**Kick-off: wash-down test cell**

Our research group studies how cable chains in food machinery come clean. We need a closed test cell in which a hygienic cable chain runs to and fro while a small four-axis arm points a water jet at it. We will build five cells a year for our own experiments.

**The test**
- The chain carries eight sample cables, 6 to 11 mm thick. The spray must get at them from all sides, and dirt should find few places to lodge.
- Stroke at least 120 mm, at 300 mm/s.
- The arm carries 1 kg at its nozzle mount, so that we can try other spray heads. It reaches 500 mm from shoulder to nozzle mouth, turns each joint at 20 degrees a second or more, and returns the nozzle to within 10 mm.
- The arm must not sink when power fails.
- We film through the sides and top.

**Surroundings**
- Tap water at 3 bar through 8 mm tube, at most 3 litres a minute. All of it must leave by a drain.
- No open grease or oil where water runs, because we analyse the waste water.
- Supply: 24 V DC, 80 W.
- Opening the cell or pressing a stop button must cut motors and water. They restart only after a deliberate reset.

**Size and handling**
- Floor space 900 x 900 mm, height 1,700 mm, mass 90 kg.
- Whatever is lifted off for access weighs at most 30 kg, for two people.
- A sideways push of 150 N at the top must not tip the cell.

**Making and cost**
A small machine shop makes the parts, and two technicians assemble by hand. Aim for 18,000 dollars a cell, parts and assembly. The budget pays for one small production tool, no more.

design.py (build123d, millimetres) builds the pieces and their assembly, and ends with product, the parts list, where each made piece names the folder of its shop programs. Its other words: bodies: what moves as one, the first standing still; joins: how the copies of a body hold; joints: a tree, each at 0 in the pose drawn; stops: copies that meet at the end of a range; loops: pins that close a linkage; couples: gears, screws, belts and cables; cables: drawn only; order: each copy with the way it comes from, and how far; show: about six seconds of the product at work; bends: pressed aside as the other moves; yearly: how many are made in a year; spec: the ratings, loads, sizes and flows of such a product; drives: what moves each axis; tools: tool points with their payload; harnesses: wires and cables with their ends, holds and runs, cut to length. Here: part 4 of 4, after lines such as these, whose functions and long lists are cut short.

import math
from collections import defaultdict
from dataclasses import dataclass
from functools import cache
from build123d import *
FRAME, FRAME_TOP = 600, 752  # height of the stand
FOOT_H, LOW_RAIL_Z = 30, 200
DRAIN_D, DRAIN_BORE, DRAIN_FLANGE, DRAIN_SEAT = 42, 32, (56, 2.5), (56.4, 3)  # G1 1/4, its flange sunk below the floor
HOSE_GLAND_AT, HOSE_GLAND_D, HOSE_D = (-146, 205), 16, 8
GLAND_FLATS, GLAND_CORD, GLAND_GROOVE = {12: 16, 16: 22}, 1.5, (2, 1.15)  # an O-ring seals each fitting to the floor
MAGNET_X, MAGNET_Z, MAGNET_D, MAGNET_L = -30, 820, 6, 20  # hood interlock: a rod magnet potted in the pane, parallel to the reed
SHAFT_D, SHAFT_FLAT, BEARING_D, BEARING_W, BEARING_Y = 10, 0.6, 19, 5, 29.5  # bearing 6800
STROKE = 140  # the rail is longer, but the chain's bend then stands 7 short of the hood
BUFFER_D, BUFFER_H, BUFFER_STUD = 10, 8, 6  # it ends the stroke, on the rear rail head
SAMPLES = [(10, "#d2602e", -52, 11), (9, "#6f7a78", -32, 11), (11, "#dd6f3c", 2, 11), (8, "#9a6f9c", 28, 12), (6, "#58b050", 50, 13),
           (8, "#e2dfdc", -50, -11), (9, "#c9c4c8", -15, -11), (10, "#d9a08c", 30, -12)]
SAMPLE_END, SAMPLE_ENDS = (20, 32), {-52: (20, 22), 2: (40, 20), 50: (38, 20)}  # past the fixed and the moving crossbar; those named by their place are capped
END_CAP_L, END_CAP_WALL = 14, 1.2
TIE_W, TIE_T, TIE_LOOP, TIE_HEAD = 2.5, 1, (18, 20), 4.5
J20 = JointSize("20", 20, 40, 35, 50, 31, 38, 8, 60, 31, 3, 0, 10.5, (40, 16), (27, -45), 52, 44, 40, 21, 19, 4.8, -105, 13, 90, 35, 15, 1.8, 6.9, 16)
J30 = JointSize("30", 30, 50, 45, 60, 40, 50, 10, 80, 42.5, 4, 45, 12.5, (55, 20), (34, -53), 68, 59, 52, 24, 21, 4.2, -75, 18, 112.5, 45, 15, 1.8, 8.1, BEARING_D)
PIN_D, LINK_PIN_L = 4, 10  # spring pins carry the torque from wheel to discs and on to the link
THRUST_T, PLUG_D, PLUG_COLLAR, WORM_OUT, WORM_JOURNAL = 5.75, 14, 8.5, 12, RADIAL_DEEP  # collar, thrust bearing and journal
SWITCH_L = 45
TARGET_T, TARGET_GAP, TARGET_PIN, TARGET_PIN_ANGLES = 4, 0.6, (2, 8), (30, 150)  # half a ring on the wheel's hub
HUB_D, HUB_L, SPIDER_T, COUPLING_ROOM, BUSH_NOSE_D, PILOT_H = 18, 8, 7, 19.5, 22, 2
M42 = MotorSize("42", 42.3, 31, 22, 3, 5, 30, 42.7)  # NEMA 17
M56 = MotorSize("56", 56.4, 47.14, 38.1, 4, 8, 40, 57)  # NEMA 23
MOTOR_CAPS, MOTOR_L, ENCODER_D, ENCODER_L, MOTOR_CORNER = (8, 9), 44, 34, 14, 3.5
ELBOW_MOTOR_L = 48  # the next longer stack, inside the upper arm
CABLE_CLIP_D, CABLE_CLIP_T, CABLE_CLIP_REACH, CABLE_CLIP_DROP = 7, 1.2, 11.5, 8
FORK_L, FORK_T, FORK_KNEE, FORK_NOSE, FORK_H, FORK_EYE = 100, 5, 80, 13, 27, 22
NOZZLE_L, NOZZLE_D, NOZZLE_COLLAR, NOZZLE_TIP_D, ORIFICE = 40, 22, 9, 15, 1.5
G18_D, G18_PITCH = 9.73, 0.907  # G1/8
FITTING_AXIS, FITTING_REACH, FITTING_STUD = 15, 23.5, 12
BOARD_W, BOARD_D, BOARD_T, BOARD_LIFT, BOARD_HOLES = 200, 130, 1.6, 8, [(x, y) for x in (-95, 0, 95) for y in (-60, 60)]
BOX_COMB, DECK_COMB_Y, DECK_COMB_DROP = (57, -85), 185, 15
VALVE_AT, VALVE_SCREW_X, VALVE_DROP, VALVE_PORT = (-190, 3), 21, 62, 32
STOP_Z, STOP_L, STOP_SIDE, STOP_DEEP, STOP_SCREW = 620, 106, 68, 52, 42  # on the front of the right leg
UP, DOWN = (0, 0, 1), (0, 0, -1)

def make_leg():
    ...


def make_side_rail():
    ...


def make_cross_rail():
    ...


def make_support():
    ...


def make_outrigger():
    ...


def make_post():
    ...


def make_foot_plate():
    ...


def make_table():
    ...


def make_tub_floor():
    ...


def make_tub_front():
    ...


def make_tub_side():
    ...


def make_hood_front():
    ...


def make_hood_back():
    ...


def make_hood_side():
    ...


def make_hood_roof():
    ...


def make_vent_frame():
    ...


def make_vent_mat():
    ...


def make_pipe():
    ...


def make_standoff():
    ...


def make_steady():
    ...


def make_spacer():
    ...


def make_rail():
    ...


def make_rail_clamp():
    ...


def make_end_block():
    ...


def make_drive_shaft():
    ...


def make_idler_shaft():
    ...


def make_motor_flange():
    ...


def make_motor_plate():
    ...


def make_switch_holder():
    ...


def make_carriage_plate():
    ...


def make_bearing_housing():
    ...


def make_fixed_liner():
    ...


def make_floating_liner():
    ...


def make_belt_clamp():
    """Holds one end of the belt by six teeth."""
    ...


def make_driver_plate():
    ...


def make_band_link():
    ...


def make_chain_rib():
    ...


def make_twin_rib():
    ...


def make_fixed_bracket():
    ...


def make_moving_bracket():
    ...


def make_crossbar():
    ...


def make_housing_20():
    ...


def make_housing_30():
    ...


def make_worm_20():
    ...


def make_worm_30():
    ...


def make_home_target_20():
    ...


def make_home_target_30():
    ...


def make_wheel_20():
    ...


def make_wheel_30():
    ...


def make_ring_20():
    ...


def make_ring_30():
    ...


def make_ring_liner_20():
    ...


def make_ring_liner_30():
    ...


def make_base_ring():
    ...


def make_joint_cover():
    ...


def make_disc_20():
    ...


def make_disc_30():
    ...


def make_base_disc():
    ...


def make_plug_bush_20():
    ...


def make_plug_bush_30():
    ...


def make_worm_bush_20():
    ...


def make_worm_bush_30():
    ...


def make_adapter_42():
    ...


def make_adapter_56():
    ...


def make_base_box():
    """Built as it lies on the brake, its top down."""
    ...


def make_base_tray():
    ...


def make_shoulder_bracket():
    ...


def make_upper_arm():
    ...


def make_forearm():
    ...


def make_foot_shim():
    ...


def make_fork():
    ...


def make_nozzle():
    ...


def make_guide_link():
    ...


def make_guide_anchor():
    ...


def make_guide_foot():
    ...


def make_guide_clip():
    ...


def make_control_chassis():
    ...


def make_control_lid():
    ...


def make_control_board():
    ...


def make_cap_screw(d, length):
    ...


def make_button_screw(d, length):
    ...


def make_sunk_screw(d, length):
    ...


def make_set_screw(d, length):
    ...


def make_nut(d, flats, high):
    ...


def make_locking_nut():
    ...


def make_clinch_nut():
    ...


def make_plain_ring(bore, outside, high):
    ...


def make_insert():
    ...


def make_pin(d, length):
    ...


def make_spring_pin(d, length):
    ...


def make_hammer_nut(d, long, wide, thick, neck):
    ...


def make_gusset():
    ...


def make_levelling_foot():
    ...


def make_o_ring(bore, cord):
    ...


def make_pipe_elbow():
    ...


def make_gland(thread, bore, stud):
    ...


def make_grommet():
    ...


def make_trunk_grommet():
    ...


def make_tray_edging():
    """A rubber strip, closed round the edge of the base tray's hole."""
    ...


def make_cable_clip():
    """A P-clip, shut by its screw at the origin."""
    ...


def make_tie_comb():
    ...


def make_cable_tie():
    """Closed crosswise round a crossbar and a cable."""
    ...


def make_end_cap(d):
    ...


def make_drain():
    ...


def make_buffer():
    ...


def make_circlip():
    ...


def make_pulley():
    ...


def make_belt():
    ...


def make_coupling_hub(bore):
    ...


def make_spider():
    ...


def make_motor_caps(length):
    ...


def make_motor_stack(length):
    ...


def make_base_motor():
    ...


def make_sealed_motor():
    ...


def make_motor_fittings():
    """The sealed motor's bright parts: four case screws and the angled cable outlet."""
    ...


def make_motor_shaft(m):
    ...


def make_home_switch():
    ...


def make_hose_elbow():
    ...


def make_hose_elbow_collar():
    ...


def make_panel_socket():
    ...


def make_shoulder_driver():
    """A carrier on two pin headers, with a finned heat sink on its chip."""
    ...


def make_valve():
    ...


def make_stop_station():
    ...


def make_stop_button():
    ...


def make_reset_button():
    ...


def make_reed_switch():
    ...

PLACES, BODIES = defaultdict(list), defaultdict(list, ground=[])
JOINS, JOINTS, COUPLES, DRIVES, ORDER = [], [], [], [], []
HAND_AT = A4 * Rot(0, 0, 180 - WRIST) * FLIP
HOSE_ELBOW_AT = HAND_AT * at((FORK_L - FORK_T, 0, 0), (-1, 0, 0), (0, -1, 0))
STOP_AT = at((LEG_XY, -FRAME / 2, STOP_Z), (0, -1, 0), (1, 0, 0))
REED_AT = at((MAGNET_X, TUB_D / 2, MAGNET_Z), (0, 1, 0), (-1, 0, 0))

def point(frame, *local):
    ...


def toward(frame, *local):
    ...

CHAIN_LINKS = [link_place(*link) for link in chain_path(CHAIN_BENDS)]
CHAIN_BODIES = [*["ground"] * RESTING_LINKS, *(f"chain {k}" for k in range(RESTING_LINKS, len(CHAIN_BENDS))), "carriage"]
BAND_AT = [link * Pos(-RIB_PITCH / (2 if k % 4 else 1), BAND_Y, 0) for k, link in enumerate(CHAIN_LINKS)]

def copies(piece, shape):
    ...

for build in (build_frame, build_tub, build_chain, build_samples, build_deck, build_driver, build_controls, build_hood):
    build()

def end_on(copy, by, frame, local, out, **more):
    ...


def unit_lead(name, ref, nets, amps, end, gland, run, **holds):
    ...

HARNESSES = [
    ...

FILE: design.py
    unit_lead("Stop", "J8", ("+24V_AUX", "STOP", "LOOP", "COIL"), 0.28, end_on("Stop station-1", "lead", STOP_AT, (-STOP_L / 2, 0, STOP_DEEP / 2), (-1, 0, 0)), "Stop gland",
              [100, "gland", 200, "table", 310, [190, -280, 640]], table={"by": "tape", "on": "Table-1", "at": [190, -100, FRAME_TOP - 2.2], "along": [0, -1, 0]}),
    unit_lead("Interlock", "J9", ("STOP", "LOOP"), 0.28, end_on("Reed switch-1", "lead", REED_AT, (16, 0, 3.5), (1, 0, 0)), "Interlock gland",
              [110, "gland", 290, [-150, 135, 670], [-125, 250, 660], [-90, 298, 675], "rail", 130, [-85, 310, 765]], rail={"by": "tape", "on": "Cross rail-3", "at": [-85, FRAME / 2 + 2.2, 716], "along": UP}),
    unit_lead("Valve", "J10", ("COIL", "VALVE"), 0.25, end_on("Valve-1", "lead", Pos(*VALVE_AT, FRAME_TOP), (0, 15, -25), (0, 1, 0)), "Valve gland", [95, "gland", 95]),
]

if __name__ == "__main__":
    assembly = Compound(children=[
        *copies("Cross rail", make_cross_rail()),  # Cross rail
        *copies("Leg", make_leg()),  # Leg
        *copies("Foot plate", make_foot_plate()),  # Foot plate
        *copies("Levelling foot", make_levelling_foot()),  # Levelling foot
        *copies("Hammer nut M6", make_hammer_nut(6, 19.5, 9.8, 6, 2.5)),  # Hammer nut M6
        *copies("Side rail", make_side_rail()),  # Side rail
        *copies("Gusset", make_gusset()),  # Gusset
        *copies("Table", make_table()),  # Table
        *copies("Tub floor", make_tub_floor()),  # Tub floor
        *copies("Tub front", make_tub_front()),  # Tub front
        *copies("Tub side", make_tub_side()),  # Tub side
        *copies("O-ring 16", make_o_ring(16, GLAND_CORD)),  # O-ring 16
        *copies("Lock nut 16", make_nut(16, 22, 5)),  # Lock nut 16
        *copies("Hose gland", make_gland(HOSE_GLAND_D, HOSE_D, 16)),  # Hose gland
        *copies("O-ring 42", make_o_ring(DRAIN_D, GLAND_CORD)),  # O-ring 42
        *copies("Drain", make_drain()),  # Drain
        *copies("Lock nut 42", make_nut(DRAIN_D, 50, 8)),  # Lock nut 42
        *copies("Pipe", make_pipe()),  # Pipe
        *copies("Pipe elbow", make_pipe_elbow()),  # Pipe elbow
        *copies("Fixed bracket", make_fixed_bracket()),  # Fixed bracket
        *copies("Crossbar", make_crossbar()),  # Crossbar
        *copies("Chain rib", make_chain_rib()),  # Chain rib
        *copies("Twin rib", make_twin_rib()),  # Twin rib
        *copies("Band link", make_band_link()),  # Band link
        *copies("Moving bracket", make_moving_bracket()),  # Moving bracket
        *copies("Cable tie", make_cable_tie()),  # Cable tie
        *copies("End cap 6", make_end_cap(6)),  # End cap 6
        *copies("End cap 10", make_end_cap(10)),  # End cap 10
        *copies("End cap 11", make_end_cap(11)),  # End cap 11
        *copies("Bonded seal", make_plain_ring(4, 7, 1)),  # Bonded seal
        *copies("Locking nut", make_locking_nut()),  # Locking nut
        *copies("Housing 30", make_housing_30()),  # Housing 30
        *copies("Plug bush 30", make_plug_bush_30()),  # Plug bush 30
        *copies("Thrust race 30", make_plain_ring(J30.shaft + 0.3, J30.thrust, THRUST_T - 1)),  # Thrust race 30
        *copies("Thrust washer 30", make_plain_ring(J30.shaft, J30.thrust, 1)),  # Thrust washer 30
        *copies("Wheel 30", make_wheel_30()),  # Wheel 30
        *copies("Home target 20", make_home_target_20()),  # Home target 20
        *copies("Home target 30", make_home_target_30()),  # Home target 30
        *copies("Ring liner 20", make_ring_liner_20()),  # Ring liner 20
        *copies("Ring liner 30", make_ring_liner_30()),  # Ring liner 30
        *copies("Spring pin 2x8", make_spring_pin(*TARGET_PIN)),  # Spring pin 2x8
        *copies("Spring pin 4x10", make_spring_pin(PIN_D, LINK_PIN_L)),  # Spring pin 4x10
        *copies("Spring pin 4x35", make_spring_pin(PIN_D, J20.pin_length)),  # Spring pin 4x35
        *copies("Spring pin 4x45", make_spring_pin(PIN_D, J30.pin_length)),  # Spring pin 4x45
        *copies("Worm 30", make_worm_30()),  # Worm 30
        *copies("Worm bush 30", make_worm_bush_30()),  # Worm bush 30
        *copies("Coupling hub 10", make_coupling_hub(10)),  # Coupling hub 10
        *copies("Spider", make_spider()),  # Spider
        *copies("Adapter 42", make_adapter_42()),  # Adapter 42
        *copies("Base motor", make_base_motor()),  # Base motor
        *copies("Base motor shaft", make_motor_shaft(M42)),  # Base motor shaft
        *copies("Coupling hub 5", make_coupling_hub(5)),  # Coupling hub 5
        *copies("Home switch", make_home_switch()),  # Home switch
        *copies("Switch nut", make_nut(8, 13, 4)),  # Switch nut
        *copies("Base box", make_base_box()),  # Base box
        *copies("Base ring", make_base_ring()),  # Base ring
        *copies("Base disc", make_base_disc()),  # Base disc
        *copies("Nut M4", make_nut(4, 7, 3.2)),  # Nut M4
        *copies("Nut M6", make_nut(6, 10, 5.2)),  # Nut M6
        *copies("Joint cover", make_joint_cover()),  # Joint cover
        *copies("Base tray", make_base_tray()),  # Base tray
        *copies("Clinch nut", make_clinch_nut()),  # Clinch nut
        *copies("Shoulder bracket", make_shoulder_bracket()),  # Shoulder bracket
        *copies("Grommet", make_grommet()),  # Grommet
        *copies("Adapter 56", make_adapter_56()),  # Adapter 56
        *copies("Sealed motor", make_sealed_motor()),  # Sealed motor
        *copies("Sealed motor fittings", make_motor_fittings()),  # Sealed motor fittings
        *copies("Sealed motor shaft", make_motor_shaft(M56)),  # Sealed motor shaft
        *copies("Coupling hub 8", make_coupling_hub(8)),  # Coupling hub 8
        *copies("Ring 30", make_ring_30()),  # Ring 30
        *copies("Disc 30", make_disc_30()),  # Disc 30
        *copies("Clip sleeve", make_plain_ring(4.3, 8, CABLE_CLIP_DROP)),  # Clip sleeve
        *copies("Cable clip", make_cable_clip()),  # Cable clip
        *copies("Tie comb", make_tie_comb()),  # Tie comb
        *copies("Comb sleeve", make_plain_ring(5.3, 12, DECK_COMB_DROP)),  # Comb sleeve
        *copies("Trunk grommet", make_trunk_grommet()),  # Trunk grommet
        *copies("Tray edging", make_tray_edging()),  # Tray edging
        *copies("Housing 20", make_housing_20()),  # Housing 20
        *copies("Plug bush 20", make_plug_bush_20()),  # Plug bush 20
        *copies("Thrust race 20", make_plain_ring(J20.shaft + 0.3, J20.thrust, THRUST_T - 1)),  # Thrust race 20
        *copies("Thrust washer 20", make_plain_ring(J20.shaft, J20.thrust, 1)),  # Thrust washer 20
        *copies("Small bearing outer ring", make_plain_ring(11, J20.radial, BEARING_W)),  # Small bearing outer ring
        *copies("Small bearing inner ring", make_plain_ring(J20.shaft, 10.6, BEARING_W)),  # Small bearing inner ring
        *copies("Wheel 20", make_wheel_20()),  # Wheel 20
        *copies("Worm 20", make_worm_20()),  # Worm 20
        *copies("Worm bush 20", make_worm_bush_20()),  # Worm bush 20
        *copies("Motor caps", make_motor_caps(MOTOR_L)),  # Motor caps
        *copies("Motor stack", make_motor_stack(MOTOR_L)),  # Motor stack
        *copies("Motor shaft", make_motor_shaft(M42)),  # Motor shaft
        *copies("Elbow motor caps", make_motor_caps(ELBOW_MOTOR_L)),  # Elbow motor caps
        *copies("Elbow motor stack", make_motor_stack(ELBOW_MOTOR_L)),  # Elbow motor stack
        *copies("Elbow motor shaft", make_motor_shaft(M42)),  # Elbow motor shaft
        *copies("Ring 20", make_ring_20()),  # Ring 20
        *copies("Disc 20", make_disc_20()),  # Disc 20
        *copies("Foot shim", make_foot_shim()),  # Foot shim
        *copies("Upper arm", make_upper_arm()),  # Upper arm
        *copies("Spacer", make_spacer()),  # Spacer
        *copies("Forearm", make_forearm()),  # Forearm
        *copies("Guide link", make_guide_link()),  # Guide link
        *copies("Guide foot", make_guide_foot()),  # Guide foot
        *copies("Guide anchor", make_guide_anchor()),  # Guide anchor
        *copies("Guide clip", make_guide_clip()),  # Guide clip
        *copies("Fork", make_fork()),  # Fork
        *copies("Hose elbow", make_hose_elbow()),  # Hose elbow
        *copies("Hose elbow collar", make_hose_elbow_collar()),  # Hose elbow collar
        *copies("Nozzle", make_nozzle()),  # Nozzle
        *copies("Support", make_support()),  # Support
        *copies("Hammer nut M5", make_hammer_nut(5, 16, 7.8, 4.2, 1.6)),  # Hammer nut M5
        *copies("Standoff", make_standoff()),  # Standoff
        *copies("Rail", make_rail()),  # Rail
        *copies("Bearing housing", make_bearing_housing()),  # Bearing housing
        *copies("Floating liner", make_floating_liner()),  # Floating liner
        *copies("Fixed liner", make_fixed_liner()),  # Fixed liner
        *copies("Belt clamp", make_belt_clamp()),  # Belt clamp
        *copies("Insert M3", make_insert()),  # Insert M3
        *copies("End block", make_end_block()),  # End block
        *copies("Pulley", make_pulley()),  # Pulley
        *copies("Drive shaft", make_drive_shaft()),  # Drive shaft
        *copies("Bearing outer ring", make_plain_ring(13.3, BEARING_D, BEARING_W)),  # Bearing outer ring
        *copies("Bearing inner ring", make_plain_ring(SHAFT_D, 12.9, BEARING_W)),  # Bearing inner ring
        *copies("Circlip", make_circlip()),  # Circlip
        *copies("Motor flange", make_motor_flange()),  # Motor flange
        *copies("Switch holder", make_switch_holder()),  # Switch holder
        *copies("Idler shaft", make_idler_shaft()),  # Idler shaft
        *copies("Belt", make_belt()),  # Belt
        *copies("Carriage plate", make_carriage_plate()),  # Carriage plate
        *copies("Buffer", make_buffer()),  # Buffer
        *copies("Motor plate", make_motor_plate()),  # Motor plate
        *copies("Rail clamp", make_rail_clamp()),  # Rail clamp
        *copies("O-ring", make_o_ring(9, 2)),  # O-ring
        *copies("Steady", make_steady()),  # Steady
        *copies("Outrigger", make_outrigger()),  # Outrigger
        *copies("Post", make_post()),  # Post
        *copies("Driver plate", make_driver_plate()),  # Driver plate
        *copies("Control chassis", make_control_chassis()),  # Control chassis
        *copies("Board standoff", make_plain_ring(3, 4.2, BOARD_LIFT)),  # Board standoff
        *copies("Control board", make_control_board()),  # Control board
        *copies("Shoulder driver", make_shoulder_driver()),  # Shoulder driver
        *copies("Supply socket", make_panel_socket()),  # Supply socket
        *copies("Data socket", make_panel_socket()),  # Data socket
        *copies("Panel gland", make_gland(12, 4, 8)),  # Panel gland
        *copies("Lock nut 12", make_nut(12, 17, 4)),  # Lock nut 12
        *copies("Valve", make_valve()),  # Valve
        *copies("Stop station", make_stop_station()),  # Stop station
        *copies("Stop button", make_stop_button()),  # Stop button
        *copies("Reset button", make_reset_button()),  # Reset button
        *copies("Reed switch", make_reed_switch()),  # Reed switch
        *copies("Control lid", make_control_lid()),  # Control lid
        *copies("Hood back", make_hood_back()),  # Hood back
        *copies("Hood side", make_hood_side()),  # Hood side
        *copies("Hood front", make_hood_front()),  # Hood front
        *copies("Hood roof", make_hood_roof()),  # Hood roof
        *copies("Magnet", make_pin(MAGNET_D, MAGNET_L)),  # Magnet
        *copies("Vent mat", make_vent_mat()),  # Vent mat
        *copies("Vent frame", make_vent_frame()),  # Vent frame
        *copies("Black screw M4x8", make_button_screw(4, 8)),  # Black screw M4x8
        *copies("Black screw M4x10", make_button_screw(4, 10)),  # Black screw M4x10
        *copies("Button screw M4x8", make_button_screw(4, 8)),  # Button screw M4x8
        *copies("Button screw M4x10", make_button_screw(4, 10)),  # Button screw M4x10
        *copies("Button screw M4x14", make_button_screw(4, 14)),  # Button screw M4x14
        *copies("Button screw M4x16", make_button_screw(4, 16)),  # Button screw M4x16
        *copies("Button screw M4x18", make_button_screw(4, 18)),  # Button screw M4x18
        *copies("Button screw M4x22", make_button_screw(4, 22)),  # Button screw M4x22
        *copies("Button screw M5x12", make_button_screw(5, 12)),  # Button screw M5x12
        *copies("Button screw M5x16", make_button_screw(5, 16)),  # Button screw M5x16
        *copies("Button screw M5x25", make_button_screw(5, 25)),  # Button screw M5x25
        *copies("Cap screw M3x6", make_cap_screw(3, 6)),  # Cap screw M3x6
        *copies("Cap screw M3x10", make_cap_screw(3, 10)),  # Cap screw M3x10
        *copies("Cap screw M3x30", make_cap_screw(3, 30)),  # Cap screw M3x30
        *copies("Cap screw M3x50", make_cap_screw(3, 50)),  # Cap screw M3x50
        *copies("Cap screw M3x55", make_cap_screw(3, 55)),  # Cap screw M3x55
        *copies("Cap screw M4x12", make_cap_screw(4, 12)),  # Cap screw M4x12
        *copies("Cap screw M4x14", make_cap_screw(4, 14)),  # Cap screw M4x14
        *copies("Cap screw M4x16", make_cap_screw(4, 16)),  # Cap screw M4x16
        *copies("Cap screw M4x20", make_cap_screw(4, 20)),  # Cap screw M4x20
        *copies("Cap screw M4x22", make_cap_screw(4, 22)),  # Cap screw M4x22
        *copies("Cap screw M4x25", make_cap_screw(4, 25)),  # Cap screw M4x25
        *copies("Cap screw M4x30", make_cap_screw(4, 30)),  # Cap screw M4x30
        *copies("Cap screw M4x50", make_cap_screw(4, 50)),  # Cap screw M4x50
        *copies("Cap screw M4x60", make_cap_screw(4, 60)),  # Cap screw M4x60
        *copies("Cap screw M4x65", make_cap_screw(4, 65)),  # Cap screw M4x65
        *copies("Cap screw M5x60", make_cap_screw(5, 60)),  # Cap screw M5x60
        *copies("Cap screw M5x70", make_cap_screw(5, 70)),  # Cap screw M5x70
        *copies("Cap screw M6x12", make_cap_screw(6, 12)),  # Cap screw M6x12
        *copies("Cap screw M6x16", make_cap_screw(6, 16)),  # Cap screw M6x16
        *copies("Cap screw M6x30", make_cap_screw(6, 30)),  # Cap screw M6x30
        *copies("Cap screw M8x30", make_cap_screw(8, 30)),  # Cap screw M8x30
        *copies("Cap screw M8x40", make_cap_screw(8, 40)),  # Cap screw M8x40
        *copies("Cap screw M12x35", make_cap_screw(12, 35)),  # Cap screw M12x35
        *copies("Cap screw M12x55", make_cap_screw(12, 55)),  # Cap screw M12x55
        *copies("Set screw M4x4", make_set_screw(4, 4)),  # Set screw M4x4
        *copies("Set screw M4x6", make_set_screw(4, 6)),  # Set screw M4x6
        *copies("Sunk screw M6x20", make_sunk_screw(6, 20)),  # Sunk screw M6x20
    ])


def made(material, finish, *names):
    return {name: {"folder": name.lower().replace(" ", "_"), "material": material, "finish": finish} for name in names}


def unit(name, material, finish, grams, *threads, **more):
    return {"bought": name, "material": material, "finish": finish, "grams": grams, "threads": list(threads), **more}


def thread(male, d, pitch, start, end):
    start, end = ([0, 0, z] if isinstance(z, (int, float)) else z for z in (start, end))
    return {"male": male, "d": d, "pitch": pitch, "from": start, "to": end}


def screw_entry(name):
    kind, _, size = name.split()
    standard = {"Cap": "ISO4762", "Button": "ISO7380", "Black": "ISO7380", "Sunk": "ISO10642", "Set": "ISO4026"}[kind]
    return {"bought": f"{standard} {size}", "material": STAINLESS, "finish": "blackened steel" if kind == "Black" else "stainless steel"}


def sample_cable(d, jacket, across, inward):
    fixed, moving = SAMPLE_ENDS.get(across, SAMPLE_END)
    stations = [(0, -fixed), *((k, 0) for k in range(0, len(CHAIN_LINKS), 2)), (-1, moving)]
    return {"d": d, "finish": jacket + " plastic", "through": [[CHAIN_BODIES[k], point(CHAIN_LINKS[k], x, inward, -across), toward(CHAIN_LINKS[k], 1, 0, 0)] for k, x in stations]}


STAINLESS, ACETAL, BLACK, BLUE = "stainless steel 304", "acetal (POM)", "#26262a plastic", "#2c55c0 plastic"
HARD_STAINLESS = "stainless steel 420, hardened"
STEPPER_42 = "NEMA 17 stepper motor with encoder, splash-proof, 0.5 N m, 1 A rms, short D shaft 5, through holes, cable leads"

STEPPER_ELBOW = f"NEMA 17 stepper motor with encoder, splash-proof, {ELBOW_MOTOR_L} long, 0.55 N m, 1 A rms, short D shaft 5, through holes, cable leads"
STEPPER_BASE = "NEMA 17 stepper motor with encoder, IP65, 0.5 N m, 1 A rms, short D shaft 5, through holes, two M12 sockets"
STEPPER_56 = "NEMA 23 stepper motor with encoder, round IP68 case, 2 N m, 2 A rms, D shaft 8"
HOSE_ELBOW = "push-in elbow G1/8, long sealant-coated thread, 8 mm tube, 10 bar"
STOP_STATION = "emergency stop station, 40 mm mushroom, twist release, 1 NC, with a reset button, 1 NO, IP65, 24 V 3 A"

pieces = {
    **made("aluminium 6063-T6", "aluminium", "Leg", "Side rail", "Cross rail", "Support", "Outrigger", "Post", "Rail"),
    **made("aluminium 5052-H32", "aluminium", "Table", "Switch holder"),
    **made("aluminium 5052-H32", "#202024 paint", "Forearm"),
    **made("aluminium 6061-T6", "aluminium", "Standoff", "Steady", "Rail clamp", "Motor flange", "Motor plate", "Carriage plate", "Bearing housing"),
    **made("aluminium 6061-T6", "#232326 anodised", "Ring 20", "Ring 30", "Base ring", "Worm 20", "Worm 30"),
    **made("acrylic", "clear", "Tub floor", "Tub front", "Tub side", "Hood front", "Hood back", "Hood side", "Hood roof", "Driver plate"),
    **made("stainless steel 303", "stainless steel", "Drive shaft", "Idler shaft"),
    **made(STAINLESS, "#202024 paint", "Base box", "Base tray", "Shoulder bracket", "Upper arm"),
    **made("steel DC01", "#202024 paint", "Control chassis", "Control lid"),
    **made("mild steel S235", "zinc steel", "Foot plate"),
    **made(ACETAL, BLACK, "Housing 20", "Housing 30", "Joint cover", "Adapter 42", "Adapter 56", "End block", "Foot shim"),
    **made("aluminium 6061-T6", "#858884 anodised", "Disc 20", "Disc 30", "Base disc"),
    **made("PTFE", "#858884 plastic", "Ring liner 20", "Ring liner 30"),
    **made("stainless steel 430", "stainless steel", "Home target 20", "Home target 30"),
    **made(ACETAL, "#363848 plastic", "Plug bush 20", "Plug bush 30", "Worm bush 20", "Worm bush 30"),
    **made(ACETAL, "#e4d9a0 plastic", "Wheel 20", "Wheel 30"),  # bearing grade with 20% PTFE: friction 0.12 on the hard-anodised worm
    **made(ACETAL, "white plastic", "Nozzle", "Spacer"),
    **made("PA12", BLUE, "Chain rib", "Twin rib", "Fixed bracket", "Moving bracket", "Crossbar"),
    **made("TPU", BLUE, "Band link"),
    **made("PA12", BLACK, "Fork", "Guide link", "Guide foot", "Guide anchor", "Belt clamp"),
    **made("PA12", "#d85a24 plastic", "Guide clip"),
    **made("PA12", "#b4b2b4 plastic", "Vent frame"),
    **made("felt", "#45434c felt", "Vent mat"),
    **made("PVC", "#8e9096 plastic", "Pipe"),
    **made("FR4", "green", "Control board"),
    **{name: screw_entry(name) for name in PLACES if " screw M" in name},  # on arm and slide with a precoated locking patch
    **{f"Nut M{d}": {"bought": f"ISO4032 M{d}", "material": STAINLESS, "finish": "stainless steel"} for d in (4, 6)},
    "Locking nut": {"bought": "ISO10511 M4", "material": STAINLESS, "finish": "stainless steel"},
    "Clinch nut": {"bought": "CLINCH M4", "material": HARD_STAINLESS, "finish": "stainless steel"},
    "Insert M3": {"bought": "INSERT M3x5"},
    "Switch nut": {"bought": "ISO4035 M8x1", "material": STAINLESS, "finish": "stainless steel"},
    **{f"Spring pin {d}x{length}": unit(f"slotted spring pin ISO 8752, {d} x {length}, stainless", "stainless spring steel 301", "stainless steel", round(0.004 * d * d * length, 1))
       for d, length in (TARGET_PIN, (PIN_D, LINK_PIN_L), (PIN_D, J20.pin_length), (PIN_D, J30.pin_length))},
    "Cable tie": unit(f"cable tie {TIE_W} x 100, nylon, 80 N", "PA6", "black plastic", 0.2, flexible=True),
    **{f"End cap {d}": unit(f"soft end cap for a {d} mm cable, {END_CAP_L} long", "TPE", "#e2572b plastic", round(d / 12, 1)) for d in (6, 10, 11)},
    "Magnet": {"bought": f"MAGNET {MAGNET_D}x{MAGNET_L}"},
    "O-ring": {"bought": "ORING 9x2", "material": "rubber EPDM"},
    **{f"O-ring {d}": {"bought": f"ORING {d}x{GLAND_CORD}", "material": "rubber EPDM"} for d in (HOSE_GLAND_D, DRAIN_D)},
    "Bonded seal": unit("bonded seal M4, 7 x 1, stainless with an EPDM lip", STAINLESS, "stainless steel", 0.15),
    "Board standoff": {"bought": f"STANDOFF M3x{BOARD_LIFT}"},
    **{f"{bearing} {ring} ring": {"bought": f"BEARING {number}", "material": HARD_STAINLESS}  # sealed on both sides, 2RS
       for bearing, number in (("Bearing", 6800), ("Small bearing", 688)) for ring in ("outer", "inner")},
    "Circlip": unit("external circlip DIN 471, 10 x 1, stainless", "stainless spring steel 301", "stainless steel", 0.3, flexible=True),
    "Hammer nut M6": unit("hammer nut for profile 45, slot 10, M6, steel", "mild steel", "zinc steel", 8, thread(False, 6, 1, 2.5, -6)),
    "Hammer nut M5": unit("hammer nut for profile 30, slot 8, M5, stainless", STAINLESS, "stainless steel", 3.6, thread(False, 5, 0.8, 1.6, -4.2)),
    "Gusset": unit("die-cast corner bracket for profile 45", "aluminium", "aluminium", 62),
    "Levelling foot": unit("levelling foot M12 x 38, base 44, 500 kg", "mild steel", "zinc steel", 85, thread(True, 12, 1.75, FOOT_H, FOOT_H + 24)),
    "Pipe elbow": unit("PVC solvent elbow 75, 90 degrees", "PVC", "#a3a3a9 plastic", 120),
    "Drain": unit("flush tank drain fitting G1 1/4 with strainer and hose tail 38", "PP", "light grey", 25, thread(True, DRAIN_D, 2.309, 0, -20)),
    "Hose gland": unit("cable gland M16 x 1.5, long thread, 5 to 10 mm, nylon, IP68", "PA6", "dark grey plastic", 10, thread(True, HOSE_GLAND_D, 1.5, 0, -16)),
    "Grommet": unit("snap-in cable grommet for a 12 mm hole in 2 mm sheet", "rubber EPDM", "black rubber", 0.6),
    "Cable clip": unit("nylon loop clamp for a 7 mm cable, screw M4", "PA6", "black plastic", 0.7),
    "Tie comb": unit("strain relief plate for five cable ties, two screws M5 or M6, nylon", "PA6", "black plastic", 4),
    "Trunk grommet": unit("rubber grommet for a 35 mm hole, 35 x 28, 2 mm panel", "rubber EPDM", "black rubber", 5.3, flexible=True),
    "Tray edging": unit("rubber edging strip for 2 mm sheet, 350 long, cut from the roll", "rubber EPDM", "black rubber", 9.5, flexible=True),
    "Clip sleeve": unit(f"round spacer M4 x {CABLE_CLIP_DROP}, bore 4.3, outside 8, nylon", "PA6", "black plastic", 0.3),
    "Comb sleeve": unit(f"round spacer M5 x {DECK_COMB_DROP}, bore 5.3, outside 12, nylon", "PA6", "black plastic", 1.5),
    "Panel gland": unit("cable gland M12 x 1.5, cable 3 to 6 mm, nylon, IP68", "PA6", "dark grey plastic", 3, thread(True, 12, 1.5, 0, -8)),
    **{f"Lock nut {d}": unit(f"nylon lock nut M{d} x 1.5", "PA6", "dark grey plastic", d / 8, thread(False, d, 1.5, 0, 4 + (d > 12))) for d in (12, 16)},
    f"Lock nut {DRAIN_D}": unit("nylon back nut G1 1/4", "PA6", "light grey", 7, thread(False, DRAIN_D, 2.309, 0, 8)),
    "Supply socket": unit("circular connector M12 power, T-coded, 4 pins, panel, 63 V, 12 A", "brass", "nickel", 18, thread(True, 16, 1.5, 0, -10)),
    "Data socket": unit("circular connector M12 A, 4 pins, panel, 60 V, 4 A, for RS-485", "brass", "nickel", 16, thread(True, 16, 1.5, 0, -10)),
    "Pulley": unit("timing pulley T5, 18 teeth, 16 mm belt, bore 10", "aluminium", "aluminium", 27, thread(False, 4, 0.7, [12, 0, 0], [5, 0, 0])),
    "Buffer": unit(f"rubber buffer {BUFFER_D} x {BUFFER_H}, one stainless stud M4 x {BUFFER_STUD}", "rubber EPDM", "black rubber", 1.8, thread(True, 4, 0.7, 0, -BUFFER_STUD)),
    **{f"{kind} liner": unit(f"moulded plain bearing liner for a 10 mm rail head, {kind.lower()}, dry running", ACETAL, "#e4d9a0 plastic", 1.2) for kind in ("Fixed", "Floating")},
    "Belt": unit("timing belt T5, 16 wide, polyurethane, 870 long, cut from the roll", "TPU", "#cfc9a8 plastic", 32, flexible=True),
    **{f"Coupling hub {d}": unit(f"jaw coupling hub, size 18, bore {d}", "aluminium", "aluminium", 6, thread(False, 4, 0.7, [HUB_D / 2, 0, -HUB_L / 2], [d / 2, 0, -HUB_L / 2])) for d in (5, 8, 10)},
    "Spider": unit("jaw coupling spider, size 18, 98 Shore A, 3 N m", "TPU", "red plastic", 1.3),
    **{f"Thrust {part} {j.name}": unit(f"needle roller thrust bearing AXK {j.shaft} x {j.thrust} with washers AS and LS, stainless", HARD_STAINLESS, "ground steel", round(share * j.thrust, 1)) for j in (J20, J30) for part, share in (("race", 0.42), ("washer", 0.12))},
    "Motor caps": unit(STEPPER_42, "die-cast aluminium", "black paint", 90),
    "Motor stack": unit(STEPPER_42, "laminated steel", "steel", 270),
    "Motor shaft": unit(STEPPER_42, "stainless steel 303", "ground steel", 3),
    "Elbow motor caps": unit(STEPPER_ELBOW, "die-cast aluminium", "black paint", 90),
    "Elbow motor stack": unit(STEPPER_ELBOW, "laminated steel", "steel", 310),
    "Elbow motor shaft": unit(STEPPER_ELBOW, "stainless steel 303", "ground steel", 3),
    "Base motor": unit(STEPPER_BASE, "laminated steel", "black paint", 420),
    "Base motor shaft": unit(STEPPER_BASE, "stainless steel 303", "ground steel", 3),
    "Sealed motor": unit(STEPPER_56, "laminated steel", "black paint", 1080),
    "Sealed motor fittings": unit(STEPPER_56, "brass", "nickel", 22),
    "Sealed motor shaft": unit(STEPPER_56, "stainless steel 303", "ground steel", 11),
    "Home switch": unit("inductive proximity switch M8 x 1, flush, 2 mm, PNP NO, 10 to 30 V, 100 mA, IP67, M8 connector", STAINLESS, "stainless steel", 12, thread(True, 8, 1, 0, SWITCH_L)),
    "Hose elbow": unit(HOSE_ELBOW, "PBT", "black plastic", 15, thread(True, G18_D, G18_PITCH, 0, -FITTING_STUD)),
    "Hose elbow collar": unit(HOSE_ELBOW, ACETAL, "#3050c8 plastic", 0.5),
    "Shoulder driver": unit("DRV8825 driver carrier with bonded aluminium heat sink, 8.2 to 45 V, 2.2 A a phase", "FR4", "black anodised", 3.5),
    "Valve": unit("water solenoid valve 2/2, closed at rest, 8 mm push-in ports, 6 bar, 24 V 6 W", "PA6-GF30", "black plastic", 150),
    "Stop station": unit(STOP_STATION, "PC", "yellow plastic", 220),
    "Stop button": unit(STOP_STATION, "PC", "red plastic", 20),
    "Reset button": unit(STOP_STATION, "PC", "blue plastic", 10),
    "Reed switch": unit("magnetic reed door switch, self-adhesive, NO, 24 V 0.5 A, with cable", "ABS", "dark grey plastic", 8),
}

product = {
    "name": "Wash-down test cell with cable chain, belt slide and four-axis arm",
    "yearly": 5,
    "pieces": pieces,
    "bodies": dict(BODIES),
    "joins": JOINS,
    "joints": JOINTS,
    "stops": [{"joint": "slide", "at": STROKE, "between": ["Carriage plate-1", "Buffer-1"]}],
    "loops": [{"between": CHAIN_BODIES[-2:], "at": point(BAND_AT[-1]), "axis": [0, -1, 0]}],
    "couples": COUPLES,
    "bends": [["Belt-1", "Belt clamp-1"]],  # the right clamp carries its end of the belt along, as the left one does
    "drives": DRIVES,
    "tools": [{"on": "Fork-1", "at": point(HAND_AT, FORK_L, 0, 0), "payload_kg": 1}],
    "harnesses": HARNESSES,
    "cables": [sample_cable(*sample) for sample in SAMPLES],  # dead lengths, tied to the blue chain's end crossbars
    "order": ORDER,
    "show": [
        {"move": {"slide": STROKE / 2, "A1": 22, "A2": 10, "A3": -18, "A4": -22}, "seconds": 1.5},
        {"move": {"slide": STROKE - 5, "A1": 48, "A2": 22, "A3": -12, "A4": -8}, "seconds": 1.6},
        {"move": {"slide": STROKE / 2, "A1": 20, "A2": 14, "A3": -36, "A4": 22}, "seconds": 1.6},
        {"move": {"slide": 0, "A1": 0, "A2": 0, "A3": 0, "A4": 0}, "seconds": 1.8},
    ],
    "spec": {
        "grams": 72000,  # an estimate for the cell without its foot plates: arm 10 kg, slide 4.5 kg, chain 0.5 kg, acrylic 32 kg, stand and controls 25 kg
        "volts": 24,
        "watts": 80,
        "mates": [["Adapter 42-1", "NEMA 17"], ["Adapter 56-1", "NEMA 23"], ["Motor plate-1", "NEMA 23"], ["Nozzle-1", "G1/8"]],
        # About 2 litres a minute; the way from the valve through the hose to the elbow is left out here
        "flows": [{"of": "water", "bar": 3, "in": point(HOSE_ELBOW_AT, FITTING_REACH - 2, 0, FITTING_AXIS), "out": point(HAND_AT, FORK_L + NOZZLE_L - 1, 0, 0), "bore": ORIFICE}],
    },
}
